Subject: Comet probe with turntable stand

Hello,

Our space-engineering school needs one spinning comet probe a year at most, delivered on a turntable stand. Students and experimenters will fit and test instruments on it before flight, so it arrives open and dry, with one solar panel. We add blankets, covers and the remaining panels later. Our workshop has ordinary lathes, mills, sheet-metal tools and welding, and must be able to make replacement structural parts.

In flight it spins at 15 rpm and must stay stable by itself, with tanks full or empty. It meets the comet base first at 68 km/s, through dust grains of up to 0.1 g. Earth then lies 44.3 degrees from the spin axis, on the side away from the dust. We need 38 dB of antenna gain towards it at 8.4 GHz.

It carries a camera with at least 140 mm aperture that can look from dead ahead to dead astern, a dust mass spectrometer, two magnetometer sensors, dust impact counters and at least nine other sensors. The 28 V supply must give 175 W for four hours without sun. Carry at least 62 kg of hydrazine.

We supply the solid motor, inert for now: 409 kg, case 766 mm across, with a flange 832 mm across and 10 mm thick that has twelve 6.6 mm holes on an 810 mm circle. Its nozzle exit is 330 mm across and 743 mm below the flange's upper face. After the burn, the opening round the nozzle must be closed against dust.

The launcher takes a 937 mm clamp-band ring with 15 degree flanks. Above it we have 2.4 m diameter and 3.15 m height. Launch gives 7 g along the axis, and launch mass may reach 1,060 kg. On the stand, the dry probe must turn at up to 15 rpm, pass a 4.1 m door and weigh under 1,400 kg with the stand.

We have about 350,000 euros for structure and stand, without instruments, motor and electronics.

Regards,
Head of the integration hall

**Design reasoning**

**What the brief fixes**

The motor is over two fifths of the launch mass. At 7 g it pulls with 409 × 9.81 × 7 = 28 kN, and a fuelled probe of 960 kg loads its base with 66 kN. A spinning body with liquid in it stays stable only about its axis of greatest inertia, so heavy units belong at the rim and tall parts must be light.

**Structure round the motor**

1. **A central tube carries everything.** Four rolled aluminium courses butt on machined rings. The lower ones have 450 mm outside radius, so the motor's flange, 416 mm in radius, enters from below; the upper ones have 395 mm. The thinnest loaded course, 3 mm at the base, sees 66 kN / (π × 897 × 3) = 8 MPa. Bending at the step between the radii is higher, an estimated 50 MPa, so the courses beside it are 6 mm thick.

2. **The motor hangs under a 16 mm ring.** Its thrust presses the flange against the ring. At launch the twelve M6 screws hold it: 28 kN / 12 / 20.1 mm² = 116 MPa.

3. **Three honeycomb platforms carry the equipment.** Each is 35 mm thick with 0.8 mm aluminium skins, about 6.7 kg/m². A solid aluminium plate as stiff would be about 18 mm thick and weigh 48 kg/m². The core is bought, cut to outline. Struts tie the platforms together, on shims chosen for the measured gap.

4. **Metal rather than carbon fibre.** The tripod legs are welded boxes of 1 mm aluminium and the dish is a 1 mm aluminium skin on ribs. Carbon would be stiffer for its weight, but needs moulds and a lay-up room for one set a year. The budget and the school's repairs decide this.

**Meeting the dust**

5. **Two sheets, 230 mm apart.** A 0.1 g grain at 68 km/s brings ½ × 0.0001 × 68,000² = 231 kJ. One aluminium plate of the same total mass would be about 8 mm thick and take that at one spot. Here 1 mm of aluminium breaks the grain up, and 13.5 mm of phenolic laminate is meant to catch the spread cloud.

6. **Two hinged shells close the nozzle opening.** They stand open for the burn. Pin pullers then release them and springs shut them. A fixed cover would block the jet.

**Keeping a beam on Earth**

7. **Only the reflector turns against the spin.** Despinning a whole instrument deck would take its power and signals across a rotating joint. The offset dish has its focus on the spin axis, where a fixed feed hangs from a tripod, so no cable or waveguide crosses. Circular polarisation is unaffected by the spin. The aperture is 1.36 m across: (π × 1.36 / 0.0357)² at 55% efficiency gives 39 dB.

8. **The dish has a direct drive.** A frameless motor gives 1.4 N m. Taken as a 10 kg disc of 0.7 m radius, the dish has 2.5 kg m² and reaches 15 rpm in about 3 s. At 30 rpm the back-EMF is 2 × 3.14 = 6 V of the 28 V available. Gears would add backlash and wear. Two 50 × 66 × 8 mm bearings stand 162 mm apart on a titanium shaft; 7 g on 10 kg is 0.7 kN against their 5 kN rating.

**The camera's view**

9. **The telescope lies radially behind the shield.** A mirror and baffle outside the rim turn with it through 180 degrees. The 160 mm aperture starts 900 mm from the axis, and a flat on the front sheet at 890 mm leaves it free. The gear motor gives 3 N m × 6.25, about 17 N m after losses. Steel weights balance the baffle, so the motor mainly overcomes friction and inertia. The detector turns too, and its lead twists over a free length.

**Fuel and power**

10. **Four titanium tanks share a cross-feed.** They hold 4 × 21.2 = 85 litres, enough for 69 kg of hydrazine and its gas. Their cones point down and outward, so both gravity and spin feed the outlets. At 22 bar the 2.5 mm cone sees 2.2 × 169.5 / 2.5 = 149 MPa. Eight 2 N thrusters do the steering; the spin-up one acts at 735 mm and gives 1.5 N m.

11. **Four 15 V, 16 Ah batteries** store 960 Wh. Four hours at 175 W, with 10% conversion loss, take 778 Wh; three batteries would hold 720.

**A stand that turns slowly and stops gently**

12. **A hollow steel drum on a slewing bearing.** The nozzle reaches 100 mm below the separation plane, so a flat table would foul it. The worm gear motor gives 40 N m at 75 rpm; a 5:1 spur stage makes that 15 rpm and about 190 N m. With an estimated 240 kg m² turning, a 3 s ramp needs 126 N m. A friction hub slips at 80 × 5 = 400 N m, so a motor that stops dead lets the probe run down in about a second.

**How the pieces are made**

- Stand: sawn and laser-cut mild steel, welded. Bearing register, table and drum seats are milled after welding, which would distort finished faces.
- Thrust tube: rolled 5052 sheet and 6061 rings, also milled after welding.
- Brackets, ribs, cases and metal shields: laser-cut sheet, folded or rolled where needed. The rear shield sheet is cut from laminate.
- Reflector: two halves stretched over a form and welded along the middle.
- Nozzle shells: pressed. Tank halves and despin support: spun.
- Shafts, housings, feed and camera barrel: turned. Pedestals and electronics trays: milled.
- Struts, stays, posts and trim masses: sawn stock.
- Pipes, waveguide and dish rim: bent. Gears: hobbed.
- Bought: bearings, motors, encoder, honeycomb, valves, thrusters, batteries, radio units and sensors.

**Cables and pipes**

Each bay has a harness trunk round it, and two risers join the lowest bay to those above. A waveguide climbs one tripod leg. Pipe joints are orbital welds, with heater wire along every pipe.

**Order of assembly and service**

1. Weld and mill the stand; fit bearing, gears, hood, drive and drum.
2. Weld the thrust tube as two spools joined by the lower tube; face its ends.
3. Fit rear sheet and experiment platform, front sheet and spectrometer, then the main and top platforms, each already equipped.
4. Raise the motor from below; fit the nozzle closure.
5. Hoist the probe by four M12 threads in the top flange, lower it onto the drum and close the clamp band. Connect the igniter through the open top.
6. Fit despin support, drive with dish, tripod and solar panel; then balance.

For service, the gear motor slides out through a notch in the hood, and ports in the drum give access to its inside.

**Check against the brief**

| Target | Verdict |
|---|---|
| 2.4 m diameter | met: 2.17 m over the camera's balance weights with the baffle upright, 2.29 m as it swings past the horizontal |
| 3.15 m above the ring | met: 2.85 m |
| 4.1 m door | met: 3.67 m |
| Launch mass 1,060 kg | met in the budget: 960 kg; to be weighed |
| 1,400 kg on the stand | met in the budget: 960 − 69 fuel − 45 covers and panels + 400 stand = 1,246 kg |
| Motor and launcher interfaces | met: 832 mm flange in an 832.2 mm pilot, twelve M6 on 810 mm; 937 mm ring with 15 degree flanks |
| 7 g | the tube's 50 MPa is under the 65 MPa yield of 5052 beside welds, the screws' 116 under 450 (A2-70), the tanks' 149 under titanium's 275; platforms, struts and vibration are still to be worked out, then tested |
| Stable spin | not shown: estimated inertia ratio 1.05 dry to 1.1 with full tanks; to be worked out with harness, all panels and a spent motor, then measured |
| Dust | not shown: test guns reach only about 10 km/s, so penetration must be calculated too, above all at the nozzle, where 1 mm shells stand alone |
| Nozzle opening closed after the burn | to be tested |
| 38 dB at 44.3 degrees | 39 dB calculated for a free aperture, but the tripod's head and a passing leg shade part of it; whether that costs under 1 dB is to be calculated, then tested |
| Camera, 140 mm and 180 degrees | met: 160 mm and 180 degrees |
| Spectrometer, magnetometers, impact counters, nine other sensors | met: ten other sensors |
| 175 W for four hours | met by calculation with new cells: 778 of 960 Wh; capacity after ageing to be tested |
| 62 kg hydrazine | met: 69 kg |
| 15 rpm on the stand | met at the motor's rated speed |
| Open and dry, one solar panel | met: drawn with open bays and one 75 degree panel |
| Parts the school can replace | partly met: sheet, sawn, turned and milled parts; pressed, spun and stretched parts, gears and the thrust tube, which at 1.3 m long is too big to face on an ordinary mill, may have to go outside. Question to the buyer: would one spare set of these, delivered with the probe and paid from the same budget, do instead? |
| 350,000 euros | not costed, which must be done before release; sheet, stock sections and welded legs serve it |

Weak spots: the dry stability margin is small, its sums leave out the harness, and the full solar array needs new trim. The camera's mirror and baffle stand outside the shield and will be hit; the baffle's wall must be sized for that or get a guard, but nothing can cover the mirror while it looks ahead, so how long it will serve must be worked out. The dish passes the tripod legs by 10 mm. Its drive has no launch lock; a stop ring with 0.3 mm play limits the lower bearing's movement. Either the dish's sway at launch is proved smaller than its gap, or it needs a lock. Lifting the finished probe needs two separate beams under the dish, not yet drawn. On the stand, the 10 mm gap between dish and legs can also crush or cut a finger. Protection from the turning probe is missed: before release the stand must get a free-standing interlocked fence, which the model doesn't have, with a gate that stays locked until table and dish stand still. Still to be worked out are the fence's height, its distance from the 2.29 m circle that the camera sweeps, feet that keep it upright, and how the lock learns that the dish stands still, as no wire leads from the turning probe to the stand. The dish runs on the probe's own batteries, which no switch on the fence can cut, so its drive, like the camera's, must be unplugged before anyone works beside it.

design.py (build123d, millimetres) builds the pieces and their assembly, and ends with product, the parts list, where each made piece names the folder of its shop programs. Its other words: bodies: what moves as one, the first standing still; joins: how the copies of a body hold; joints: a tree, each at 0 in the pose drawn; after: joints that move first; holds_by: the pair that keeps a setting, or hand, or load; stops: copies that meet at the end of a range; couples: gears, screws, belts and cables; springs: their two ends; cables: drawn only; order: each copy with the way it comes from, and how far; show: about six seconds of the product at work; yearly: how many are made in a year; spec: the ratings, loads, sizes and flows of such a product; drives: what moves each axis; tools: tool points with their payload. Part 1 of 7:

FILE: design.py
"""Heights are above the floor; azimuths run anticlockwise from +x. A unit on a platform has x outward, y along the rim and z off the platform."""

import math

from build123d import *


# ---- Ground stand
STAND_TURN = 22  # the frame's angle in plan
BEAM, BEAM_WALL, BEAM_CORNER, BEAM_LENGTH, BEAM_X, BEAM_TOP = 100, 5, 8, 1150, 540, 190
CAP_T = 4  # closes beams and stub legs
CHANNEL_FLANGE, CHANNEL_WALL, CHANNEL_Y = 60, 6, 230
CHANNEL_LENGTH = 2 * BEAM_X - BEAM
STUB, STUB_Y, STUB_LENGTH = 80, 300, 82
FOOT_Y, FOOT_THREAD, FOOT_BASE, FOOT_HEIGHT = 500, 20, 100, 115
FOOT_PAD, FOOT_PAD_T = 80, 15
BED_T, REGISTER = 20, 5  # the slewing bearing stands in a register that is milled after welding
BED_TOP = BEAM_TOP + BED_T
SLEW_Z = BED_TOP - REGISTER
HOOD_X, HOOD_Y, HOOD_MID, HOOD_HEIGHT, HOOD_T = 730, 620, -40, 210, 5
HOOD_SCREW_Y = 130
PORT_AT, PORT_D, PORT_CAP_D, PORT_CIRCLE = (-210, 120), 80, 124, 51  # inspection port: along the side and above the beams
EYE_AT, EYE_LUG = (305, -388), (44, 110, 33)  # the eye stands 25 clear of the turning drum: width and length of its lug, and its hole from the middle
JUNCTION, JUNCTION_AT = (212, 140, 110), (256, 112)
INDEX_AT, INDEX_SCREWS, INDEX_D, INDEX_LENGTH, INDEX_REACH = (100, 110), [(-20, 0), (20, 0)], 18, 88, 18  # on the hood's front; it looks up at the table, from beyond a finger's reach
INDEX_MARK = (30, 20, 0.3, 15)  # reflecting tape under the table, and its azimuth
SUPPLY_WAY = [(420, -410, 180), (420, -320, BEAM_TOP + 5), (420, 395, BEAM_TOP + 5), (420, 395, 4), (640, 395, 4)]  # beside the hood and down to the floor
SLEW_BORE, SLEW_OD, SLEW_B, SLEW_PITCH, SLEW_ROLLER = 210, 380, 40, 297.3, 16
SLEW_N, SLEW_INNER_CIRCLE, SLEW_OUTER_CIRCLE, SLEW_SINK = 16, 120, 175, 13
SPIN_MODULE, SPIN_TEETH, SPIN_PINION_TEETH, SPIN_FACE, SPIN_BACKLASH = 4, 100, 20, 19, 0.2
SPIN_CENTRES, SPIN_MESH = SPIN_MODULE * (SPIN_TEETH + SPIN_PINION_TEETH) / 2, 257
SPIN_SHAFT, SPIN_KEY, GEARBOX_AXIS = 25, 8, 117
SLIP_D, SLIP_BUSH, SLIP_THREAD, SLIP_FLANGE, SLIP_NUT = 68, 44, 40, 10, 20  # the slip hub lets the table run down in a second when the motor stops dead
SPACER_T, SPINDLE_FOOT_T, SPINDLE_D, SPINDLE_WALL = 5, 15, 324, 8
PILOT_D, PILOT_PLAY, PILOT_DOWN, PILOT_UP = 190, 0.06, 6, 27  # the spacer's spigots centre gear and spindle on the bearing
GEAR_Z = SLEW_Z + SLEW_B + SPACER_T
GEARBOX_HOLES = [(x, y) for x in (-35, 35) for y in (-69, -93)]  # screwed from under the bed; the play in its holes sets the backlash
TABLE_R, TABLE_T, TABLE_TOP, TABLE_CIRCLE, TABLE_SCREWS = 400, 20, 450, 378, 12
TABLE_SPIGOT, TABLE_SPIGOT_T, TABLE_PLAY, BAR_HOLE = 354, 5, 0.2, (12.5, 30)  # a bar in the holes of its rim turns the table by hand
SPINDLE_Z = GEAR_Z + SPIN_FACE + SPINDLE_FOOT_T
TOOLING_D, SEAT_R, SEAT_DEPTH = 6, 403, 3  # holes that hold a plate on the mill, and the seat that is milled under the drum
TOOLING = {"bed": (240, 4, 20), "spindle": (143, 4, 11), "table": (300, 6, 0), "drum": (430, 6, 15)}  # radius, count and first azimuth
SPINDLE_LENGTH = TABLE_TOP - TABLE_T - SPINDLE_Z
DRUM_R, DRUM_T, DRUM_FLANGE_T, DRUM_LIP_R = 452, 6, 12, 462
DRUM_HOLES, DRUM_HOLE_D = [(283, 650), (267, 495), (222, 780)], 10  # azimuth and height
FLANK, FLANK_R, CLAMP_ROOM = 15, 456, 1.5  # V-band rims of the 937 mm interface, and the room at the root of the band's groove
LIP, LIP_PLAY = (440, 448, 2), 0.1  # centres the launcher ring on the drum
CLAMP_GAP, CLAMP_LUG, CLAMP_BOLT = 8, 14, 17  # half the gap between its lugs, their thickness, and how far outside the ring its bolts lie
DRIVE_PIN_AT = (458, 65)  # radius and azimuth; it clocks the probe on the drum
DRUM_PORT_D, DRUM_PORT_Z, DRUM_PORT_FIRST, DOUBLER_D, DOUBLER_T, COLLAR_WALL, COLLAR_LENGTH = 114, 650, 42, 210, 3, 4, 50

# ---- Thrust tube, platforms and struts
SEPARATION_Z, HEIGHT = 820, 2848
LAUNCHER_R = 468.5  # 937 mm clamp-band ring of the launcher
LOWER_R, UPPER_R, RING_T, TUBE_TOP = 450, 395, 8, 2158
TUBE_T, MOTOR_RING_T = 6, 16  # 50 MPa at the step between the lower and the upper tube under 7 g
COURSES = {"base": (LOWER_R, 3), "lower": (LOWER_R, TUBE_T), "upper": (UPPER_R, TUBE_T), "top": (UPPER_R, 4)}  # four rolled courses butt on the rings between them: radius and wall
SPIGOT, SPIGOT_WIDTH, SPIGOT_PLAY, SPIGOT_LEAD = 4, 10, 1, 2  # milled with a ring's seat after welding; its lead-in draws the next course round
MOTOR_PLAY, DOWEL_LENGTH, DOWEL_DEPTH = 0.1, 12, 8  # the motor's flange lies in a pilot; dowels locate the despin support and its drive
TOP_FLANGE_T, HOIST_THREAD = 12, 12  # four threads take swivel eyes or, with the antenna on, two lifting beams that pass under the dish to slings outside it
SEAM = 359.98  # a rolled shell closes on a butt weld
PANEL_T, SKIN_T, BAND_T = 35, 0.8, 2
DECK_TOP = {"experiment": 1188, "main": 1514, "top": 1984}
DECK_R = {"experiment": 878, "main": 878, "top": 843}
DECK_HOLE_R = {"experiment": 455, "main": 424, "top": 398}
DECK_CIRCLE, DECK_SCREWS, DECK_FIRST = {"experiment": 475, "main": 436, "top": 411}, 12, 22
BAND_HEIGHT = {"experiment": PANEL_T, "main": 52, "top": PANEL_T}
BAND_HOLE_D, BAND_HOLE_Z, BAND_HOLE_PITCH = 6, 38, 7.5  # along the main platform's band
INSERT_D, INSERT_LENGTH = 14, PANEL_T - 2 * SKIN_T  # M5 equipment inserts
STRUT_D, STRUT_WALL, STRUT_FOOT_T, STRUT_SCREWS = 22, 1.5, 6, [(0, -24), (0, 24)]
SHIM_T = 2  # under every strut; it is chosen from 0.5 to 4 for the gap that is measured between the platforms
UPRIGHT_R, UPRIGHTS = 740, (5, 50, 95, 142, 230, 275)
UPRIGHT_LENGTH = DECK_TOP["main"] - PANEL_T - DECK_TOP["experiment"] - 2 * STRUT_FOOT_T - SHIM_T
DIAGONALS = {"lower": ("experiment", "main", 508, 660), "upper": ("main", "top", 490, 780)}  # platforms and radii of foot and head

# ---- Dust shield
SHIELD_R, FRONT_Z, FRONT_T, SHIELD_GAP, FRONT_FLAT = 933.5, 895, 1, 230, 890  # the flat leaves the camera's whole aperture free
REAR_R, REAR_T, REAR_HOLE_R, REAR_FLAT = 920, 13.5, 497, 884
REAR_Z = FRONT_Z + FRONT_T + SHIELD_GAP
COLLAR_LAP, COLLAR_SPLIT = 22, 115  # collars in halves close both sheets up to the thrust tube
POST_R, POST_D, POSTS, POST_BLOCK = 830, 20, range(9, 360, 30), (249, 40, 30)  # azimuth, side and height of the block round one of them
HOOP, HOOP_T, HOOP_R = (25, 20), 2, POST_R + POST_D / 2 + 3  # an angle: the posts stand on its floor, inside its wall
POST_Z = FRONT_Z + FRONT_T + HOOP_T
SHORT_POST, FREE_POST = 279, 309  # these two stand under the dust spectrometer's cut-out
STEP_R, STEP_FROM, STEP_TO, STEP_DROP, STEP_T, STEP_GUSSETS = 842, 255, 335, 50, 2, range(261, 334, 18)
BRACE_T, BRACE_TOP_R, BRACE_FOOT_R, BRACES = 3, 505, 565, range(7, 360, 30)
BRACE_FOOT, BRACE_SCREWS = 28, [(485, -18), (552, -18)]
POCKET = [(-476, 0), (-440, 0), (-320, -134), (30, 0), (80, 0)]  # along the rim and below the rear sheet
POCKET_T, POCKET_FROM = 6, 680  # as heavy for its area as the rear sheet, whose cut-out it closes out to the rim
POCKET_SCREWS = [(700, -463), (770, -463), (700, 60), (785, 60), (895, 60)]
IMPACT_R, IMPACT_D, IMPACTS = 700, 30, (39, 129, 219)  # on the back of the front sheet
PATCH, PATCH_AT, PATCH_SOCKET, PATCH_REACH = (90, 6), (IMPACT_R, 9), 6, 12  # the fill-in antenna covers the shield end of the probe

# ---- Solid motor and nozzle closure
MOTOR_R, MOTOR_FLANGE_R, MOTOR_CIRCLE, MOTOR_SCREWS, MOTOR_FLANGE_T = 383, 416, 405, 12, 10
MOTOR_Z = DECK_TOP["main"] - PANEL_T - MOTOR_RING_T
NOZZLE_R, NOZZLE_Z = 165, 720  # its exit lies beyond the lips of the open shells
INNER_SHIELD_R, INNER_SHIELD_T, INNER_CIRCLE, INNER_SCREWS, INNER_FIRST = 436, 2, 428, 8, 22.5
SHELL_R, SHELL_T, SHELL_HALF, SHELL_Z, SHELL_SPAN = 225, 1, 200, 862, 85
SHELL_SWING, SHELL_HOLE_R, LAP = 65, 222.5, 20  # shut, the shells overlap the hole in the inner shield, and strips cover the seams
ARM_T, PIVOT, PIN_D = 3, 22, 6
STOP_AT, LATCH_AT, ANCHOR_AT = (45, 0), (62, 45), (120, 30)  # radius and angle from the pivot
HINGE_T, HINGE_Y, HINGE_FROM, HINGE_WIDTH, HINGE_HEIGHT, HINGE_FOOT = 6, SHELL_HALF + ARM_T + 0.8, 6, 100, 82, 40
HINGE_SCREWS = [(20, 28), (94, 28)]
LATCH_D, PULLER_THREAD, ANCHOR_LENGTH, STOP_LENGTH, PIN_NECK = 3, 6, 16, 25, 3.8
LATCH_STROKE, SPRING_D, SPRING_WIRE, SPRING_COILS, SPRING_FREE = 5, 12, 1, 35, 56  # a pair holds a shut shell on its stops with 270 N mm; open, they bear 420 MPa

# ---- Despin drive
SUPPORT_T, SUPPORT_RISE, SUPPORT_FLAT_R, SUPPORT_CONE_R, SUPPORT_R, SUPPORT_CIRCLE, SUPPORT_SCREWS = 4, 29, 95, 350, 404, 377, 12
DESPIN_Z = TUBE_TOP + SUPPORT_RISE + SUPPORT_T
TAB, TAB_R = (56, 30, 1.5), 390  # under the support's screws; they take the top cover, which is not fitted at this stage
COLUMN_D, COLUMN_BORE, COLUMN_LENGTH, COLUMN_FLANGE_D, COLUMN_FLANGE_T, COLUMN_CIRCLE = 120, 100, 170, 156, 8, 70
COLUMN_GROOVE, COLUMN_GROOVES, DOWEL_HOLE = (16, 5), range(18, 130, 22), 6.1  # width and depth of the grooves between its ribs, and their heights
DESPIN_BEARING_D = 50  # bore
DESPIN_BEARING_OD = 66  # outer diameter
DESPIN_BEARING_B = 8  # width
DESPIN_BEARING_PITCH = 58.0  # balls' circle
DESPIN_BEARING_BALL = 4.0  # ball diameter, about
DESPIN_BEARING_N = 26  # balls, about
DESPIN_BEARING_LIP = 61.8  # outer ring's inner diameter at the top; wider where angular contact leaves the shoulder off
DESPIN_BEARING = (DESPIN_BEARING_D, DESPIN_BEARING_OD, DESPIN_BEARING_B)
LOWER_BEARING_Z, UPPER_BEARING_Z, STOP_RING_T, STOP_GAP = 20, 182, 3.8, 0.3
PRELOAD_HEIGHT, THRUST_WASHER_T = STOP_RING_T + STOP_GAP, 2  # the washer is a matched spacer: it is ground to the stack as measured, 1.4 to 2.6, which sets gap and preload
STATOR_D, STATOR_BORE, STATOR_STACK, STATOR_Z, WINDING, ROTOR_BORE, AIR_GAP = 85, 63, 13, 55, 5.5, 51, 0.6
ENCODER_Z, ENCODER_T, ENCODER_GAP, ENCODER_BORE = 110, 9, 1, 55
WHEEL_Z = ENCODER_Z + ENCODER_T + ENCODER_GAP
SHAFT_BORE, SHAFT_CIRCLE, CAP_CIRCLE, CAP_D, COVER_CIRCLE = 25, 18.5, 55, 140, 41
HUB_D, HUB_T, HUB_TOP = 176, 8, 209
HUB_HOLES = [(x, y) for x in (-64, 64) for y in (-44, 44)]
LEAD_Z, LEAD_HOLE, VENT_AT = 90, 8, (290, 136)

# ---- Dish: an offset paraboloid with its focus on the spin axis, just inside the feed horn's mouth
DISH_AZIMUTH, BEAM_ANGLE, DISH_TILT, DISH_LENGTH, FOCAL, FOCUS_Z = 33, 44.3, 22, 1470, 685, 3300
DISH_T, RIM_HEIGHT = 1, 20
APERTURE_R = DISH_LENGTH / 2 * math.cos(math.radians(BEAM_ANGLE - DISH_TILT))
APERTURE_OFFSET = 2 * FOCAL * math.tan(math.radians(BEAM_ANGLE - DISH_TILT))
RIM_CENTRES = (DISH_LENGTH / 2 - APERTURE_R) / (2 - math.sqrt(2))  # the rim is an oval of four quarter circles
RIM_RADII = (DISH_LENGTH / 2 - RIM_CENTRES, APERTURE_R + RIM_CENTRES)
TARGET, TARGETS = (22, 14, 5), [(-240, 610), (-40, 655), (480, 490), (50, 500)]  # blocks for the theodolite's marks on the dish's back: along and across it
RIB_T, RIB_Y, RIB_GAP, RIB_SPLAY, RIB_SPAN = 2, 57, 0.2, 11, 505
KEEL_Z = DESPIN_Z + HUB_TOP
KEEL = [(-170, 0), (110, 0), (400, -70), (660, -70)]  # underside of the rib box
RIB_BACK = [(-170, RIB_T), (-350, 195), (-545, 477)]
CROSS_RIBS, BULKHEAD_HEIGHT = {"upper": -45, "lower": 105}, 54
RIB_HOLE, RIB_HOLES = 12, {"long": [(560, -52)], "upper": [(290, 170)], "lower": []}
STAY_D, STAY_WALL, CLEAT, CLEAT_PLACES = 14, 1.5, 44, (0.88, 0.14)
WEIGHT, WEIGHT_X, WEIGHT_TOP, TRAY_T = (92, 78, 12), -555, -200, 4  # the weight brings the dish's centre of mass onto the axis

LEGS, LEG_WIDTH, LEG_T, LEG_FOOT_T = (25, 145, 265), 55, 1, 6
LEG_Z, HEAD_R, HEAD_Z, HEAD_T = DECK_TOP["top"] + LEG_FOOT_T, 118, (3315, 3495), 2
LEG_OUTER, LEG_OUTER_RADII = [(865, LEG_Z), (865, 2715), (170, HEAD_Z[1]), (HEAD_R, HEAD_Z[1])], (110, 60)
LEG_INNER, LEG_INNER_RADII = [(815, LEG_Z), (815, 2685), (215, HEAD_Z[0]), (HEAD_R, HEAD_Z[0])], (70, 80)
LEG_SCREWS = [(x, y) for x in (785, 825) for y in (-42, 42)]
HEAD_WAY_R = 92  # where cables pass the head's plates
HEAD_APOTHEM = HEAD_R / 2 + LEG_WIDTH / 2 * math.sin(math.radians(60))
FEED_DROP, FEED_FLANGE_T, CUP_D, CUP_WALL, CUP_TOP, CUP_BACK, S_PROBE = 30, 5, 112, 4, 60, 6, (19, 26)  # the S-band cup round the horn passes all above 1.3 GHz; height and length of its probe
HORN_D, HORN_MOUTH, HORN_THROAT, HORN_NECK, HORN_TOP, X_PROBE = 50, 46, 25, 40, 100, (78, 14)  # X-band, from 7 GHz up
HORN_FLANGE_D, HORN_FLANGE_T, HORN_CIRCLE, PROBE_THREAD = 70, 4, 30, 6
PROBES, HYBRID, HYBRID_SOCKET = (15, 105), (30, 9), 8  # in each band a 90 degree hybrid drives two probes at right angles: circular polarisation, which the spin leaves alone
HYBRID_CIRCLE, HYBRID_FIRST = 16, 135
MAST_D, MAST_BASE_D, MAST_CIRCLE, MAST_CONE, MAST_HOLLOW, MAST_STUD = 28, 150, 68, 90, 76, 20
GUIDE = (16, 32, 1.7)  # WR112 waveguide, 28.5 x 12.6 inside
ADAPTER_LENGTH, STRAP_T, STRAP_WIDTH, STRAP_DEPTH, STRAPS, STRAP_SCREWS = 24, 1, 44, 42, (2560, 2840, 3145), [(x, z) for x in (-10, -32) for z in (-13, 13)]
LEG_DOUBLER_T, LEG_DOUBLER_TOP = 3, 2400
MAGNETOMETERS = {"head": (3315, (80, 96, 78)), "knee": (2592, (50, 64, 82))}  # shelf height and sensor's size
SHELF_T, SHELF_WIDTH = 2, 50

# ---- One panel of the solar drum
SOLAR_FROM, SOLAR_SPAN, SOLAR_Z, SOLAR_HEIGHT, SOLAR_T = 110, 75, 1465, 948, 2
SOLAR_R = DECK_R["main"] + BAND_T + 0.2
SOLAR_BRACKETS, BRACKET_HOLE_Z, BRACKET_REACH, STRINGS = (112, 182.5), 22, 58, 6
SOLAR_WINDOW, SHORT_STRINGS = (DECK_TOP["top"], 156, 20), 2  # the radiator looks out here: sill, height and arc

# ---- Hydrazine system, 22 bar: 150 MPa in a tank's cone
TANKS, TANK_R, TANK_T, TANK_AT, TANK_LEAN, TANK_CONE, TANK_TIP_R = (45, 125, 225, 305), 172, 2.5, (660, 1725), 45, 42, 18
TANK_TIP = (TANK_R - TANK_TIP_R * math.cos(math.radians(TANK_CONE))) / math.sin(math.radians(TANK_CONE))
WRAP_GAP, WRAP_T, WRAP_EDGE, QUILT_SEAMS, QUILT_PITCH, QUILT_DEPTH = 0.05, 3, 22, 30, 30, 0.8  # the wrap leaves the girth weld and the outlet bare
OUTLET, TAIL_END = 20, 25  # a fitting's body, and its weld ends from its middle
TRUNNION_D, TRUNNION_RIM, TRUNNION_LENGTH, TRUNNION_SPIGOT, TRUNNION_SCREWS = 42, 17, 25, 12, [(-13, 0), (13, 0)]
TRUNNION_Y = math.sqrt(TANK_R**2 - TRUNNION_RIM**2)
CRADLE_T, CRADLE_WIDTH, CRADLE_FOOT, CRADLE_HEAD, CRADLE_DEPTH = 3, 110, 25, 16, (16, 87)  # a channel, deepest at its foot: 8 MPa for each g on a full tank
CRADLE_SCREWS = [(x, y) for x in (-69, 69) for y in (16, 74)]
PIPE_D, PIPE_WALL, PIPE_BEND = 6.35, 0.7, 20
PIPE_R = TANK_AT[0] + (TANK_TIP + OUTLET / 2) * math.sin(math.radians(TANK_LEAN))
PIPE_Z = TANK_AT[1] - (TANK_TIP + OUTLET / 2) * math.cos(math.radians(TANK_LEAN))
BRANCHES, VALVE_AZIMUTH, VALVE_HALF = (0, 180), 72, (22, 45)  # the second branch is the first, turned
VALVE_SCREWS, VALVE_DROP, VALVE_TAIL, PIPE_HOLE = [(-12, -30), (12, 30)], (0, -15), 60, 10  # one weld end goes down through the platform
VALVE_BODY, VALVE_REACH = (32, 40), 41  # every weld end stands 25 off the body, for the orbital head
TEE_R = PIPE_R - VALVE_REACH - TAIL_END
CROSS_STEP, INLINE_SCREWS = (TANKS[2] - TANKS[1]) / 3, [(0, -34), (0, 34)]  # a cross-feed joins all four tanks, so they empty alike
INLINE = {"Pressure transducer": (19, 60), "Fill and drain valve": (14, 34)}  # the head of each unit in the cross-feed
CLUSTER_AZIMUTH, CLUSTER_R, CLUSTER_PLATE, MANIFOLD, MANIFOLD_Z, MANIFOLD_PORTS = 58, 845, (104, 245, 5), (30, 96), 1305, (30, 78)
MANIFOLD_SCREWS, AXIAL_CANT, FEED_Z = [(-10, 54), (10, 54)], 35, (1420, 1250)  # the lowest thruster fires down past the shield's rim
VALVE_D, VALVE_LENGTH, THRUSTER_HEX, NOZZLE_D, THRUSTER_NECK, CHAMBER_LENGTH = 26, 20, 22, 20, 40, 30  # a deep socket passes over the nozzle
CLUSTER_SCREWS = [(-50, -34), (-50, 34)]
MODULE_AZIMUTH, MODULE_R, MODULE_BLOCK, MODULE_PORT_Z, MODULE_SCREW_X = 355, 735, (70, 30, 72), 52, 26
SPIN_DOWN_CANT = 20  # turns the left thruster's jet outward, past the amplifier
UPPER_AT, UPPER_PORT_Z = 797, 26  # a radial thruster above the centre of mass for each one below it: their pulses are timed so that the pair pushes through it
ISOLATOR = (16, 8)  # keeps a manifold off the cold top platform
UPPER_Z = DECK_TOP["top"] - PANEL_T - ISOLATOR[1] - MODULE_BLOCK[2]
HEATER, HEATER_T, THERMOSTAT, TANK_HEATER, TRACE_D = (18, 24), 0.4, (10, 4), (3, 20, 170), 2  # a tank's foil lies round its bare tip: from, to and arc
PORT_DEPTH, CROSSING_DEPTH, PORT_THREAD, GALLERY, MODULE_HOLE = 17, 23, 12, 8.5, 7  # a port that crosses the gallery is tapped past it
SEALS = {6: (6.7, 8.2, 11, 1), 10: (10.7, 12.6, 16, 1.5)}  # bonded seals: bore, steel ring's bore, outside, thickness
SEAL_T, CONNECTORS, CONNECTOR_HOLE = SEALS[10][3], {"short": 20, "long": 95}, 22  # the long tail keeps its weld clear of the platform
STAND_OFF_D, STAND_OFF_STUD, STAND_OFF_R = 16, 8, 600
MODULE_HOOD, PLUME, PLUME_SCREWS = (130, 150, 165), (330, 200, 2, -40), [(-45, 0), (45, 0)]
DAMPERS, DAMPER_R, DAMPER_D, DAMPER_WALL, DAMPER_LENGTH, DAMPER_END_T, DAMPER_SCREW_X = (64.5, 244.5), 720, 55, 2, 660, 3, 40
DAMPER_CAP_T = 6  # with the screw through which the tube is part filled with liquid
GUARD_T, GUARD_LENGTH, GUARD_ARC, GUARD_HOLE, GUARD_ROWS = 1, 250, 320, 16, 7

# ---- Camera: z outward along the telescope, x down the baffle
CAMERA_AZIMUTH, CAMERA_Z = 175, 1325
BARREL, BARREL_BORE, BARREL_D, CAMERA_BEARING, PEDESTAL_Z = (578, 865), 166, 186, (180, 196, 8), (600, 800)
PEDESTAL_T, PEDESTAL_R, PEDESTAL_EAR, PEDESTAL_SCREW_Y = 16, 110, 12, 122
PEDESTAL_DROP = CAMERA_Z - DECK_TOP["experiment"]
TIE, TIES = 16, [(110, -92), (110, 92)]  # two bars hold the pedestals square to each other
HOME_R, HOME_PROUD, HOME_GAP, HOME_LENGTH = 104, 3, 0.8, 27  # the switch finds a steel pin that stands out of the gear when the baffle points down
CAMERA_SWING, CAMERA_STOP, STOP_PROUD = 180, 7, 3.5  # that pin meets a stop pin in the inner pedestal, whose middle lies so many degrees past each end of the swing
CAMERA_MODULE, CAMERA_TEETH, CAMERA_PINION_TEETH, CAMERA_FACE, CAMERA_BACKLASH, CAMERA_MESH = 1.5, 150, 24, 8, 0.1, 135
CAMERA_CENTRES, CELL_CIRCLE = CAMERA_MODULE * (CAMERA_TEETH + CAMERA_PINION_TEETH) / 2, 86.5
GEARMOTOR_D = 36  # gearbox diameter
GEARMOTOR_MOTOR = 35.8  # motor diameter
GEARMOTOR_GEAR = 39.5  # gearbox length, longer with each stage
GEARMOTOR_CAN = 57  # motor length behind it
GEARMOTOR_ENC = 14  # encoder's length behind the motor, without its plug; 0 without one
GEARMOTOR_SHAFT = 8  # shaft diameter
GEARMOTOR_FLAT = 7  # shaft thickness at the flat
GEARMOTOR_CUT = 15  # length of the flat
GEARMOTOR_E = 20  # shaft length from the front face
GEARMOTOR_BOSS = 22  # centring boss diameter
GEARMOTOR_BH = 2.5  # centring boss height
GEARMOTOR_PCD = 28  # bolt circle
GEARMOTOR_N = 4  # tapped holes
GEARMOTOR_MS = 3  # thread of the holes
GEARMOTOR_DEEP = 7  # depth of the holes
# A Ritchey-Chretien of 960 mm focal length, with its focus 44 mm inside the detector. Mirrors and mounts are of one alloy, so it stays in focus; each mirror lies on three lapped washers
PRIMARY_CONIC, SECONDARY_CONIC = -1.153, -7.3  # two hyperboloids, free of spherical aberration and coma
APERTURE, PRIMARY_R, PRIMARY_T, PRIMARY_BORE, PRIMARY_SPIGOT, PRIMARY_SCREWS = 160, 750, 15, 40, 48, 55
SECONDARY_D, SECONDARY_R, SECONDARY_T, SECONDARY_SPIGOT, SECONDARY_SCREWS, SPIDER_T, GEAR_RECESS = 56, 410, 20, 8, 18, 3, 2
HEAD_COLLAR, COLLAR_SCREW_Z, COLLAR_SCREWS = (848, 881, 190), 856, (60, 180, 300)  # from, to and diameter
BAFFLE_AT, BAFFLE_R, BAFFLE_T, BAFFLE_LENGTH, NECK_Z = 980, 90, 1, 412, 873
FLAT_T, FLAT_SHIFT, FLAT_SCREWS = 13, 12, [(75, 0), (-20, -48), (-20, 48)]
LID_T, HORN_BAR, HORN_PLACES = 3, (36, 90), [(-60, 30), (40, -30)]
HORN_WEIGHT, HORN_WEIGHTS = (56, 8), (44, 58, 72)  # rings on the upper horn
HORN_THREAD, HORN_TAPPED, SUNK_HEAD = 4, 14, 9  # horns and rings are stainless steel, and balance the baffle; each horn is screwed on from under the lid
DETECTOR, DETECTOR_FLANGE, DETECTOR_CIRCLE, SNOUT = (70, 62), (92, 5), 40, (36, 24)  # it turns with the telescope, so the image always crosses its chip the same way

# ---- Dust mass spectrometer: x along its flight tube, z outward from its plate
PIA_AZIMUTH, PIA_R, PIA_SLANT, PIA_ORIGIN, PIA_T = 305, 700, 27, (-229, 1155), 5
PIA_CASES = {"electronics": ((0, 0), (268, 140, 130)), "detector": ((445, -74), (96, 116, 130)), "chamber": ((625, 25), (90, 110, 140))}
PIA_TUBES = {"flight": (36, 58), "return": (-42, 40)}  # place across, diameter
PIA_TUBE_Z, PIA_WALL, INLET_X, INLET_D, INLET_END = 92, 1.5, 618, 58, 1112  # inlet and tubes lie in one plane
PIA_ROOM, PIA_PORT = (12, 8, 6), 34  # how much smaller a unit is than its case, and its openings
PIA_BAND, PIA_BAND_X = (6, 5), 420  # round the flight tube: how far it stands out, its width and its place
PIA_PLATE = [(0, 1160), (-305, 1010), (-394, 1182), (222, 1472), (232, 1520), (338, 1574), (420, 1410), (396, 1188)]
PIA_SCREWS, PIA_UNIT_SCREWS = [(-36, y) for y in (50, 200, 350)], [(0, -28), (0, 28)]
CUT_OUTS = {"experiment": (-400, 410), "main": (216, 430), "rear": (-440, 30)}  # along the rim, outside the plate
CUT_OUT_R = PIA_R - 2 * PIA_T

# ---- Instrument cases, electronics and bought units: outward x along the rim x height
CASE_T, CASE_FOOT = 2, 20
CASES = {"large": (150, 200, 206), "medium": (120, 175, 156), "small": (80, 100, 126)}
WINDOWS = {"large": (0, 70), "medium": (-35, 70), "small": (0, 40)}  # place along the front, diameter
WINDOW_DROP, PLUG_D, GROMMET_D, SOCKET_DROP, SOCKET_REACH, COVER_SCREW, COVER_STRIP = 88, 96, 12, 28, 20, 30, 18
SENSOR_FOOT, SENSOR_ROOM, FRONT_SCREW = 4, 6, 16  # a sensor stands on the platform by its own foot, and its case is only a cover, so far from its sides
TRAY, TRAY_WALL, TRAY_FLOOR, TRAY_TIES, TRAYS = (160, 146, 45), 3, 2, (72, 65), 4
BOARD, BOARD_HOLES, BOARD_Z = (124, 112, 1.6), (55, 49), 8
DSUB, DSUB_FLANGE, DSUB_NOTCH, DSUB_DROP, DSUB_SCREWS = (41.3, 10.7), (53, 12.55), (42.5, 13.4), 7, [(-23.52, 0), (23.52, 0)]  # D-subminiature size B, IEC 60807
END_T, END_FOOT, STACK_SCREW_X, TIE_ROD = 3, 24, 50, 200
UNITS = {"battery": (160, 200, 190), "amplifier": (110, 420, 90), "transponder": (170, 130, 150), "decoder": (110, 150, 84),
         "switch": (44, 44, 70), "igniter": (70, 96, 48), "mapper": (230, 156, 190), "sun": (60, 70, 80), "camera": (100, 130, 130)}
UNIT_FOOT, UNIT_FOOT_T = 16, 3
SWITCH_SOCKETS = [(y, z) for z in (24, 48) for y in (-11, 11)]  # SMA, on a coaxial switch's inner face
MAPPER_BAFFLE, MAPPER_TILT = (150, 2, 130), 30  # diameter, wall and length
ARMING, ARMING_PLUG, ARMING_Y, ARMING_TAIL = (150, 125, 2), (34, 50, 96), (-42, 42), 8
RADIATOR, RADIATOR_AT, TILE, TILES = (300, 135, 2), (125, 800), 40, (7, 3)  # its mirror tiles shed 17 W at 50 C, and the black top platform the rest
PICK_UP, PICK_UP_X, PICK_UP_POST, POST_FOOT_T = (26, 70, 150), 28, 160, 4  # an antenna for radio tests on the ground
COVER_POST, COVER_POST_AT = 170, (88, 815)  # it props the rim of the top cover, which is not fitted at this stage
TRIM, TRIM_R, TRIM_SCREWS = (80, 110, 40), 830, [(0, -30), (0, 30)]  # 2.8 kg

# ---- Harness: radius, height and diameter of each bay's trunk, and the height at which the bay ends
TRUNKS = {"experiment": (478, 1208, 24, 1500), "main": (866, 1528, 20, 1720), "upper": (842, 1935, 24, 1960), "top": (425, 1996, 16, 4000)}
IGNITER_AZIMUTH, IGNITER_D, IGNITER_Z, RISER_HOLE, JUNCTION_LEADS = 293, 110, MOTOR_Z + 612, 60, [(-40, 60), (40, 60), (-80, 26)]
RISERS, RISER_AT, RISER_D = (105, 285), 800, 27  # two bundles carry the experiment bay's leads; the widest plug passes their bushes
PYRO_WAYS, PYRO_Z, PIA_LEADS = (80, 260), 1230, [(100, 30), (445, -74), (610, 10)]

AL6061, AL5052, AL3003, AL1050 = "aluminium 6061-T6", "aluminium 5052-H32", "aluminium 3003-H14", "aluminium 1050-H14"
S235, C45, ALLOY_STEEL, STAINLESS = "mild steel S235", "steel C45", "alloy steel 42CrMo4", "stainless steel 304"
TITANIUM, LAMINATE = "titanium grade 2", "phenolic laminate"
FABRIC = "fabric"  # quilted and aluminised
PITCH = {3: 0.5, 4: 0.7, 5: 0.8, 6: 1, 8: 1.25, 10: 1.5, 12: 1.75, 20: 2.5, SLIP_THREAD: 1.5}
SCREW_HEADS = {3: (5.5, 2.5), 4: (7, 3), 5: (8.5, 4), 6: (10, 5), 10: (16, 8), 12: (18, 10)}  # ISO 4762: head and key
CLINCH = {4: (5.4, 7.9), 5: (6.4, 8.7)}  # self-clinching nuts: hole and body
CLEAR = {3: 3.4, 4: 4.5, 5: 5.5, 6: 6.6, 10: 11, 12: 14}
WASHERS = {4: (4.3, 9, 0.8), 5: (5.3, 10, 1), 10: (10.5, 32, 5), 12: (13, 24, 2.5)}  # bore, outside, thickness
PAD_T = WASHERS[4][2]
UP, DOWN = (Align.CENTER, Align.CENTER, Align.MIN), (Align.CENTER, Align.CENTER, Align.MAX)
X, Y, Z, HERE, FLIP = Vector(1, 0, 0), Vector(0, 1, 0), Vector(0, 0, 1), Location(), Rot(180, 0, 0)


# ---- Shared construction

def polar(radius, angle):
    return radius * math.cos(math.radians(angle)), radius * math.sin(math.radians(angle))


def around(radius, count, first=0):
    return [polar(radius, first + 360 * k / count) for k in range(count)]


def corners(x, y):
    return [(a * x, b * y) for a in (-1, 1) for b in (-1, 1)]


def at(azimuth, radius=0, z=0):
    return Rot(0, 0, azimuth) * Pos(radius, 0, z)


def xy(place):
    return tuple(place.position)[:2]


def strip(points, t, radii):
    """Section of a sheet t thick that lies to the left of a line through the points, bent to these inside radii."""
    p = [Vector(q) for q in points]
    ways = [(b - a).normalized() for a, b in zip(p, p[1:])]
    left = [Vector(-w.Y, w.X) for w in ways]
    edges = [Edge.make_line(p[k], p[k] + left[k] * t) for k in (0, -1)]
    for off in (0, t):
        last = p[0] + left[0] * off
        for k, (a, b) in enumerate(zip(ways, ways[1:])):
            radius = (radii[k] if isinstance(radii, tuple) else radii) + t * (a.cross(b).Z > 0)
            back = radius * math.tan(math.radians(a.get_angle(b) / 2))
            start, end = p[k + 1] - a * back + left[k] * off, p[k + 1] + b * back + left[k + 1] * off
            edges += [Edge.make_line(last, start), Edge.make_tangent_arc(start, a, end)]
            last = end
        edges.append(Edge.make_line(last, p[-1] + left[-1] * off))
    return Face(Wire.combine(edges)[0])


def ring(inner, outer, t, *holes):
    """A flat ring, or a disc; each of holes is a diameter and its places."""
    with BuildPart() as part:
        with BuildSketch():
            Circle(outer)
            if inner:
                Circle(inner, mode=Mode.SUBTRACT)
            for d, places in holes:
                with Locations(*places):
                    Circle(d / 2, mode=Mode.SUBTRACT)
        extrude(amount=t)
    return part.part


def plate(length, width, t, corner, *holes):
    with BuildPart() as part:
        with BuildSketch():
            RectangleRounded(length, width, corner)
            for d, places in holes:
                with Locations(*places):
                    Circle(d / 2, mode=Mode.SUBTRACT)
        extrude(amount=t)
    return part.part


def rolled(inner, t, height, angle=SEAM):
    with BuildPart() as part:
        with BuildSketch(Plane.XZ):
            with Locations((inner, 0)):
                Rectangle(t, height, align=Align.MIN)
        revolve(axis=Axis.Z, revolution_arc=angle)
    return part.part


def outer_skin(part):
    return part.faces().filter_by(GeomType.CYLINDER).sort_by(SortBy.AREA)[-1]


def tube(d, wall, length, start=0, end=0):
    """Round tube along z, or bar if it has no wall; start and end are the mitres of its cuts."""
    with BuildPart() as part:
        with BuildSketch(Plane.XY.offset(-d)):
            Circle(d / 2)
            if wall:
                Circle(d / 2 - wall, mode=Mode.SUBTRACT)
        extrude(amount=length + 2 * d)
        for z, mitre, keep in ((0, start, Keep.TOP), (length, end, Keep.BOTTOM)):
            split(bisect_by=Plane((0, 0, z), z_dir=(-math.tan(math.radians(mitre)), 0, 1)), keep=keep)
    return part.part


def box_tube(side, length):
    with BuildPart() as part:
        with BuildSketch():
            RectangleRounded(side, side, BEAM_CORNER)
            RectangleRounded(side - 2 * BEAM_WALL, side - 2 * BEAM_WALL, BEAM_CORNER - BEAM_WALL, mode=Mode.SUBTRACT)
        extrude(amount=length)
    return part.part


def angle_bracket(foot, height, width, t):
    """Its upright's outer face lies on x = 0, and its foot points to -x."""
    with BuildPart() as part:
        with BuildSketch(Plane.XZ):
            add(strip([(-foot, 0), (0, 0), (0, height)], t, t if t < 5 else 1.5 * t))
        extrude(amount=width / 2, both=True)
    return part.part


def folded_case(size, t=CASE_T, foot=CASE_FOOT):
    """A box that is open below: four walls folded down from its top, and feet on the two that face y."""
    length, width, height = size
    sides = [(width / 2, 0), (width / 2, height), (-width / 2, height), (-width / 2, 0)]
    with BuildPart() as case:
        with BuildSketch(Plane.YZ):
            add(strip([(width / 2 + foot, t), (width / 2, t), *sides[1:3], (-width / 2, t), (-width / 2 - foot, t)] if foot else sides, t, t))
        extrude(amount=length / 2 - 2 * t, both=True)
        with BuildSketch(Plane.XZ):
            add(strip([(length / 2, 0), (length / 2, height), (-length / 2, height), (-length / 2, 0)], t, t))
        extrude(amount=width / 2 - 2 * t, both=True)
        with Locations(((length - t) / 2, 0, 0), ((t - length) / 2, 0, 0)):
            Box(t, width, height - 3 * t, align=UP)  # the end walls close the corners
        if foot:
            with Locations(*case_screws(size)):
                Cylinder(CLEAR[5] / 2, t, align=UP, mode=Mode.SUBTRACT)
    return case.part


def folded_hood(size, t=CASE_T):
    """A case too tall to fold from its top: top and sides are folded back from its front, at +x, and the sides have feet."""
    length, width, height = size
    x, y = length / 2, width / 2
    with BuildPart() as hood:
        with BuildSketch(Plane.XY.offset(2 * t)):
            add(strip([(-x, -y), (x, -y), (x, y), (-x, y)], t, t))
        extrude(amount=height - 4 * t)
        with BuildSketch(Plane.XZ):
            add(strip([(x, 0), (x, height), (-x, height)], t, t))
        extrude(amount=y - 2 * t, both=True)
        with BuildSketch(Plane.YZ.offset(-x)):
            add(strip([(y + CASE_FOOT, t), (y, t), (y, height - t - 0.3)], t, t))
            mirror(about=Plane.YZ)
        extrude(amount=length - 2 * t, dir=(1, 0, 0))
        with Locations((-x, 0, height)):
            Box(length - 3 * t, width, t, align=(Align.MIN, Align.CENTER, Align.MAX))  # the top covers the sides' edges
        with Locations(*case_screws(size)):
            Cylinder(CLEAR[5] / 2, t, align=UP, mode=Mode.SUBTRACT)
    return hood.part


def back_wall(size, *holes):
    """Closes a folded hood; it stands in the hood's coordinates."""
    length, width, height = size
    with BuildPart() as wall:
        with BuildSketch(Plane.YZ.offset(-length / 2)):
            Rectangle(width - 2 * CASE_T, height - CASE_T, align=(Align.CENTER, Align.MIN))
            for d, place in holes:
                with Locations(place):
                    Circle(d / 2, mode=Mode.SUBTRACT)
        extrude(amount=CASE_T)
    return wall.part


def case_screws(size):
    return corners(size[0] / 2 - 20, size[1] / 2 + 12)


def bore(plane, places, d, depth):
    """Holes of this depth behind a plane; cut them with mode=Mode.SUBTRACT."""
    return [Solid.make_cylinder(d / 2, depth, Plane(plane.from_local_coords(p), z_dir=-plane.z_dir)) for p in places]


def turned(*profile, edge=0.5):
    """Turned about z from radius and height; every outside corner is chamfered."""
    with BuildPart() as part:
        with BuildSketch(Plane.XZ) as section:
            Polygon(*profile, align=None)
            face = section.sketch_local.face()
            sharp = [v for v in vertices() if v.X > 0 and sum(face.is_inside((v.X + a, v.Y + b)) for a, b in corners(0.1, 0.1)) == 1 and min(e.length for e in face.edges() if e.distance_to(v) < 1e-6) > 2.2 * edge]
            if edge:
                chamfer(sharp, edge)
        revolve(axis=Axis.Z)
    return part.part


def gear_outline(module, teeth, backlash):
    """Involute teeth of 20 degrees, the first on +x."""
    pitch = module * teeth / 2
    base, root, tip = pitch * math.cos(math.radians(20)), pitch - 1.25 * module, pitch + module
    involute = lambda r: math.tan(math.acos(base / r)) - math.acos(base / r)
    half = lambda r: math.degrees((math.pi * module / 2 - backlash) / (2 * pitch) + involute(pitch) - involute(max(r, base)))
    foot, flare, edges = max(base, root), math.degrees(0.2 * module / root) * (base > root), []
    for k in range(teeth):
        spot = lambda r, side, k=k, more=0: polar(r, 360 * k / teeth + side * (half(r) + more))
        for side in (-1, 1):
            edges.append(Edge.make_three_point_arc(spot(foot, side), spot((foot + tip) / 2, side), spot(tip, side)))
            edges += [Edge.make_three_point_arc(spot(root, side, k, flare), spot((root + foot) / 2, side, k, flare / 8), spot(foot, side))] if foot > root else []
        edges += [Edge.make_line(spot(tip, -1), spot(tip, 1)), Edge.make_line(spot(root, 1, k, flare), spot(root, -1, k + 1, flare))]
    return Face(Wire.combine(edges)[0])


def bearing_ring(size, outer):
    """One ring of a thin-section ball bearing; the row of balls is drawn on the inner one."""
    d, od, width = size
    pitch, ball = (d + od) / 4, (od - d) / 8
    with BuildPart() as part:
        with BuildSketch(Plane.XZ):
            with Locations((pitch + 0.6 * ball if outer else d / 2, 0)):
                Rectangle((od - d) / 4 - 0.6 * ball, width, align=Align.MIN)
            chamfer(vertices(), 0.3)
            with Locations((pitch, width / 2)):
                Circle(ball + 0.05 * outer, mode=Mode.SUBTRACT if outer else Mode.ADD)
        revolve(axis=Axis.Z)
    return part.part


def pipe(points):
    with BuildPart() as part:
        with BuildLine() as path:
            FilletPolyline(*points, radius=PIPE_BEND)
        with BuildSketch(Plane(points[0], z_dir=points[1] - points[0])):
            Circle(PIPE_D / 2)
            Circle(PIPE_D / 2 - PIPE_WALL, mode=Mode.SUBTRACT)
        sweep(path=path.wire())
    return part.part


def make_screw(d, length):
    head, key = SCREW_HEADS[d]
    with BuildPart() as screw:
        Cylinder(head / 2, d, align=UP)
        Cylinder(d / 2, length, align=DOWN)
        with BuildSketch(Plane.XY.offset(d)):
            RegularPolygon(key / 2, 6, major_radius=False)
        extrude(amount=-0.55 * d, mode=Mode.SUBTRACT)
    return screw.part


def make_sunk_screw(d, length):
    with BuildPart() as screw:
        add(turned((0, -length), (d / 2, -length), (d / 2, (d - SUNK_HEAD) / 2), (SUNK_HEAD / 2, 0), (0, 0), edge=0))
        with BuildSketch():
            RegularPolygon(1.25, 6, major_radius=False)
        extrude(amount=-1.5, mode=Mode.SUBTRACT)
    return screw.part


def make_nut(d, across, height):
    with BuildPart() as nut:
        with BuildSketch():
            RegularPolygon(across / 2, 6, major_radius=False)
            Circle(d / 2, mode=Mode.SUBTRACT)
        extrude(amount=height)
    return nut.part


def make_washer(d):
    hole, outside, t = WASHERS[d]
    return ring(hole / 2, outside / 2, t)


def make_clinch_nut(d):
    shank, body = (size / 2 for size in CLINCH[d])
    return turned((d / 2, -0.9), (shank, -0.9), (shank, 0), (body, 0), (body, 2), (d / 2, 2), edge=0)


def make_spring_pin(length):
    """DIN 1469: the spring's loop lies in its neck."""
    r, neck = PIN_D / 2, length - PIN_NECK
    return turned((0, 0), (r, 0), (r, neck - 0.8), (r - 0.8, neck - 0.8), (r - 0.8, neck + 0.8), (r, neck + 0.8), (r, length), (0, length))


def make_grooved_pin(length):
    return turned((0, 0), (PIN_D / 2, 0), (PIN_D / 2, length), (0, length))


# ---- Ground stand

def make_side_beam():
    with BuildPart() as beam:
        add(box_tube(BEAM, BEAM_LENGTH))
        add(bore(Plane.XZ.offset(BEAM / 2), [(0, BEAM_LENGTH / 2 + y) for y in (-FOOT_Y, FOOT_Y)], FOOT_THREAD + 2, BEAM_WALL), mode=Mode.SUBTRACT)
    return beam.part


def make_cross_beam():
    with BuildPart() as beam:
        with BuildSketch():
            Rectangle(BEAM, CHANNEL_FLANGE, align=(Align.CENTER, Align.MIN))
            with Locations((0, CHANNEL_WALL)):
                Rectangle(BEAM - 2 * CHANNEL_WALL, CHANNEL_FLANGE, align=(Align.CENTER, Align.MIN), mode=Mode.SUBTRACT)
        extrude(amount=CHANNEL_LENGTH)
        add(bore(Plane.YZ.offset(BEAM / 2), [(CHANNEL_FLANGE / 2, CHANNEL_LENGTH / 2)], FOOT_THREAD + 2, CHANNEL_WALL), mode=Mode.SUBTRACT)
    return beam.part


def make_beam_cap():
    return plate(BEAM, BEAM, CAP_T, BEAM_CORNER)


def make_stub_leg():
    return box_tube(STUB, STUB_LENGTH)


def make_foot_pad():
    return plate(FOOT_PAD, CHANNEL_FLANGE, FOOT_PAD_T, 5, (FOOT_THREAD, [(0, 0)]))


def make_screw_foot():
    with BuildPart() as foot:
        add(turned((0, 0), (FOOT_BASE / 2, 0), (FOOT_BASE / 2, 12), (22, 24), (22, 38), (FOOT_THREAD / 2, 38), (FOOT_THREAD / 2, FOOT_HEIGHT), (0, FOOT_HEIGHT), edge=1))
        with BuildSketch(Plane.XY.offset(38)):
            RegularPolygon(15, 6, major_radius=False)
        extrude(amount=12)
    return foot.part


GEARBOX_AT = Pos(*polar(SPIN_CENTRES, SPIN_MESH))


def make_bed():
    with BuildPart() as bed:
        with BuildSketch():
            with Locations((0, HOOD_MID)):
                RectangleRounded(HOOD_X - 2 * HOOD_T - 0.4, HOOD_Y - 2 * HOOD_T - 2, 10)
            Circle((SLEW_PITCH + SLEW_ROLLER) / 2 + 1, mode=Mode.SUBTRACT)
            with PolarLocations(SLEW_OUTER_CIRCLE, SLEW_N):
                Circle(6, mode=Mode.SUBTRACT)
            with Locations(*[GEARBOX_AT * Pos(p) for p in GEARBOX_HOLES]):
                Circle(CLEAR[10] / 2, mode=Mode.SUBTRACT)
            with Locations(*around(*TOOLING["bed"])):
                Circle(TOOLING_D / 2, mode=Mode.SUBTRACT)
        extrude(amount=BED_T)
        add(bore(Plane.XY.offset(BED_T), [(0, 0)], SLEW_OD + 0.1, REGISTER), mode=Mode.SUBTRACT)
        for side in (-1, 1):
            edge = Plane((side * (HOOD_X / 2 - HOOD_T), HOOD_MID, BED_T / 2), (0, 1, 0), (side, 0, 0))
            add(bore(edge, [(-HOOD_SCREW_Y, 0), (HOOD_SCREW_Y, 0)], 6, 18), mode=Mode.SUBTRACT)
    return bed.part


def make_drive_hood():
    front, left = Plane((0, -HOOD_Y / 2, 0), (1, 0, 0), (0, -1, 0)), Plane((-HOOD_X / 2, -HOOD_MID, 0), (0, 1, 0), (1, 0, 0)).offset(HOOD_T)
    with BuildPart() as hood:
        add(folded_case((HOOD_X, HOOD_Y, HOOD_HEIGHT), HOOD_T, 0))
        top = Plane((0, -HOOD_MID, HOOD_HEIGHT))
        add(bore(top, [(0, 0)], SPINDLE_D + 8, HOOD_T), mode=Mode.SUBTRACT)
        with BuildSketch(front):  # the gear motor slides in and out through this notch
            with Locations((GEARBOX_AT.position.X, 0)):
                RectangleRounded(116, 2 * (HOOD_HEIGHT - 24), 6)
        extrude(amount=-HOOD_T, mode=Mode.SUBTRACT)
        add(bore(front, [(JUNCTION_AT[0] + x, JUNCTION_AT[1] + y) for x, y in [*case_screws(JUNCTION), (-60, 0), (60, 0)]], 5, HOOD_T), mode=Mode.SUBTRACT)
        add(bore(front, [(INDEX_AT[0] + x, INDEX_AT[1] + y) for x, y in INDEX_SCREWS], 5, HOOD_T), mode=Mode.SUBTRACT)
        add(bore(left, [PORT_AT], PORT_D, HOOD_T) + bore(left, [(PORT_AT[0] + x, PORT_AT[1] + y) for x, y in around(PORT_CIRCLE, 4, 45)], 5, HOOD_T), mode=Mode.SUBTRACT)
        add(bore(Plane.YZ.offset(HOOD_X / 2), [(-HOOD_SCREW_Y, BED_T / 2), (HOOD_SCREW_Y, BED_T / 2)], CLEAR[6], HOOD_X), mode=Mode.SUBTRACT)
    return hood.part


def make_port_cap():
    with BuildPart() as cap:
        add(turned((0, -3), (PORT_D / 2 - 0.5, -3), (PORT_D / 2 - 0.5, 0), (PORT_CAP_D / 2, 0), (PORT_CAP_D / 2, 10), (36, 10), (36, 22), (0, 22)))
        add(bore(Plane.XY.offset(10), around(PORT_CIRCLE, 4, 45), CLEAR[5], 10) + bore(Plane.XY.offset(22), [(0, 0)], 16, 12), mode=Mode.SUBTRACT)
    return cap.part


def make_junction_box():
    with BuildPart() as case:
        add(folded_case(JUNCTION))
        add(bore(Plane.XZ.offset(JUNCTION[1] / 2), JUNCTION_LEADS, GROMMET_D, CASE_T), mode=Mode.SUBTRACT)
    return case.part


def make_terminal_strip():
    with BuildPart() as block:
        add(plate(140, 30, 4, 3, (CLEAR[5], [(-60, 0), (60, 0)])))
        with GridLocations(13, 0, 8, 1):
            Box(12, 30, 26, align=UP)
    return block.part

def make_index_switch():
    """Its barrel lies along y."""
    with BuildPart() as switch:
        add(plate(54, 30, 4, 3, (CLEAR[5], INDEX_SCREWS)))
        Box(26, 30, INDEX_REACH + 13, align=UP)
        with Locations((0, 0, INDEX_REACH)):
            Cylinder(INDEX_D / 2, INDEX_LENGTH, rotation=(90, 0, 0))
    return switch.part


def make_index_mark():
    return plate(*INDEX_MARK[:3], 2)


def make_eye_lug():
    return plate(*EYE_LUG[:2], HOOD_T, 12, (CLEAR[10], [(0, -EYE_LUG[2])]))


def make_eye_bolt():
    with BuildPart() as bolt:
        Cylinder(5, 17, align=DOWN)
        Cylinder(12.5, 8, align=UP)
        with Locations((0, 0, 22.5)):
            Torus(17.5, 5, rotation=(90, 0, 0))
    return bolt.part


def make_slewing_outer_ring():
    p, h, c = SLEW_PITCH / 2 + 0.25, SLEW_ROLLER * 0.707, SLEW_B / 2
    with BuildPart() as part:
        add(turned((p, 0), (SLEW_OD / 2, 0), (SLEW_OD / 2, SLEW_B), (p, SLEW_B), (p, c + h), (p + h, c), (p, c - h), edge=0))
        with Locations((0, 0, SLEW_B)):
            with PolarLocations(SLEW_OUTER_CIRCLE, SLEW_N):
                CounterBoreHole(CLEAR[12] / 2, 10, SLEW_SINK)
    return part.part


def make_slewing_inner_ring():
    p, h, c = SLEW_PITCH / 2, SLEW_ROLLER * 0.707, SLEW_B / 2
    with BuildPart() as part:  # the row of crossed rollers is drawn as one ridge
        add(turned((SLEW_BORE / 2, 0), (p - 0.25, 0), (p - 0.25, c - h), (p, c - h), (p + h, c), (p, c + h), (p - 0.25, c + h), (p - 0.25, SLEW_B), (SLEW_BORE / 2, SLEW_B), edge=0))
        with PolarLocations(SLEW_INNER_CIRCLE, SLEW_N):
            Hole(6)
    return part.part


SLEW_HOLES = (CLEAR[12], around(SLEW_INNER_CIRCLE, SLEW_N))


def make_gear_spacer():
    outside, low, high = (SLEW_PITCH - SLEW_ROLLER) // 2, (SLEW_BORE - PILOT_PLAY) / 2, (PILOT_D - PILOT_PLAY) / 2
    with BuildPart() as spacer:
        add(turned((85, -PILOT_DOWN), (low, -PILOT_DOWN), (low, 0), (outside, 0), (outside, SPACER_T), (high, SPACER_T), (high, SPACER_T + PILOT_UP), (85, SPACER_T + PILOT_UP), edge=1))
        add(bore(Plane.XY.offset(SPACER_T), SLEW_HOLES[1], SLEW_HOLES[0], SPACER_T), mode=Mode.SUBTRACT)
    return spacer.part


def make_spin_gear(teeth=True):
    with BuildPart() as gear:
        with BuildSketch():
            add(gear_outline(SPIN_MODULE, SPIN_TEETH, SPIN_BACKLASH)) if teeth else Circle(SPIN_MODULE * (SPIN_TEETH + 2) / 2)
            Circle(PILOT_D / 2, mode=Mode.SUBTRACT)
            with Locations(*SLEW_HOLES[1]):
                Circle(SLEW_HOLES[0] / 2, mode=Mode.SUBTRACT)
        extrude(amount=SPIN_FACE)
    return gear.part


def make_spin_pinion():
    with BuildPart() as pinion:
        with BuildSketch():
            add(gear_outline(SPIN_MODULE, SPIN_PINION_TEETH, SPIN_BACKLASH))
            Circle(SLIP_BUSH / 2, mode=Mode.SUBTRACT)
        extrude(amount=SPIN_FACE)
    return pinion.part


def make_slip_hub():
    """Hub, flange, upper friction disc and the bush that the pinion runs on; the pinion's underside is z = 0."""
    r, bush, top = SPIN_SHAFT / 2 + 0.02, SLIP_BUSH / 2 - 0.04, SPIN_FACE + SLIP_FLANGE
    with BuildPart() as hub:
        add(turned((r, -SLIP_NUT - 1), (SLIP_THREAD / 2, -SLIP_NUT - 1), (SLIP_THREAD / 2, 1), (bush, 1), (bush, SPIN_FACE), (SLIP_D / 2, SPIN_FACE), (SLIP_D / 2, top), (r, top)))
        Box(SPIN_SHAFT / 2 + 3.3, SPIN_KEY, 4 * top, align=(Align.MIN, Align.CENTER, Align.CENTER), mode=Mode.SUBTRACT)  # DIN 6885 keyway
    return hub.part


def make_slip_nut():
    """Lower friction disc, pressure plate, disc spring and the nut that sets the torque."""
    with BuildPart() as nut:
        add(turned((SLIP_THREAD / 2, 0), (SLIP_D / 2, 0), (SLIP_D / 2, -7), (26, -SLIP_NUT / 2), (SLIP_THREAD / 2, -SLIP_NUT / 2), edge=0))
        with Locations((0, 0, -SLIP_NUT)):
            add(make_nut(SLIP_THREAD, 55, SLIP_NUT / 2))
    return nut.part


def make_worm_gearbox():
    with BuildPart() as case:
        with Locations((0, -105, GEARBOX_AXIS)):
            Box(110, 310, 94)
        fillet(case.edges().filter_by(Axis.Y), 10)
        with Locations((0, -81, 0)):
            Box(100, 52, 80, align=UP)
        with Locations((0, -260, GEARBOX_AXIS + 8)):
            Cylinder(32, 10, rotation=(90, 0, 0))  # bearing cover
        add(bore(Plane.XY.offset(22), GEARBOX_HOLES, 10, 22), mode=Mode.SUBTRACT)
        with Locations((0, 0, GEARBOX_AXIS - 47)):
            Cylinder(SPIN_SHAFT / 2 + 3.05, 60, align=UP, mode=Mode.SUBTRACT)
    return case.part
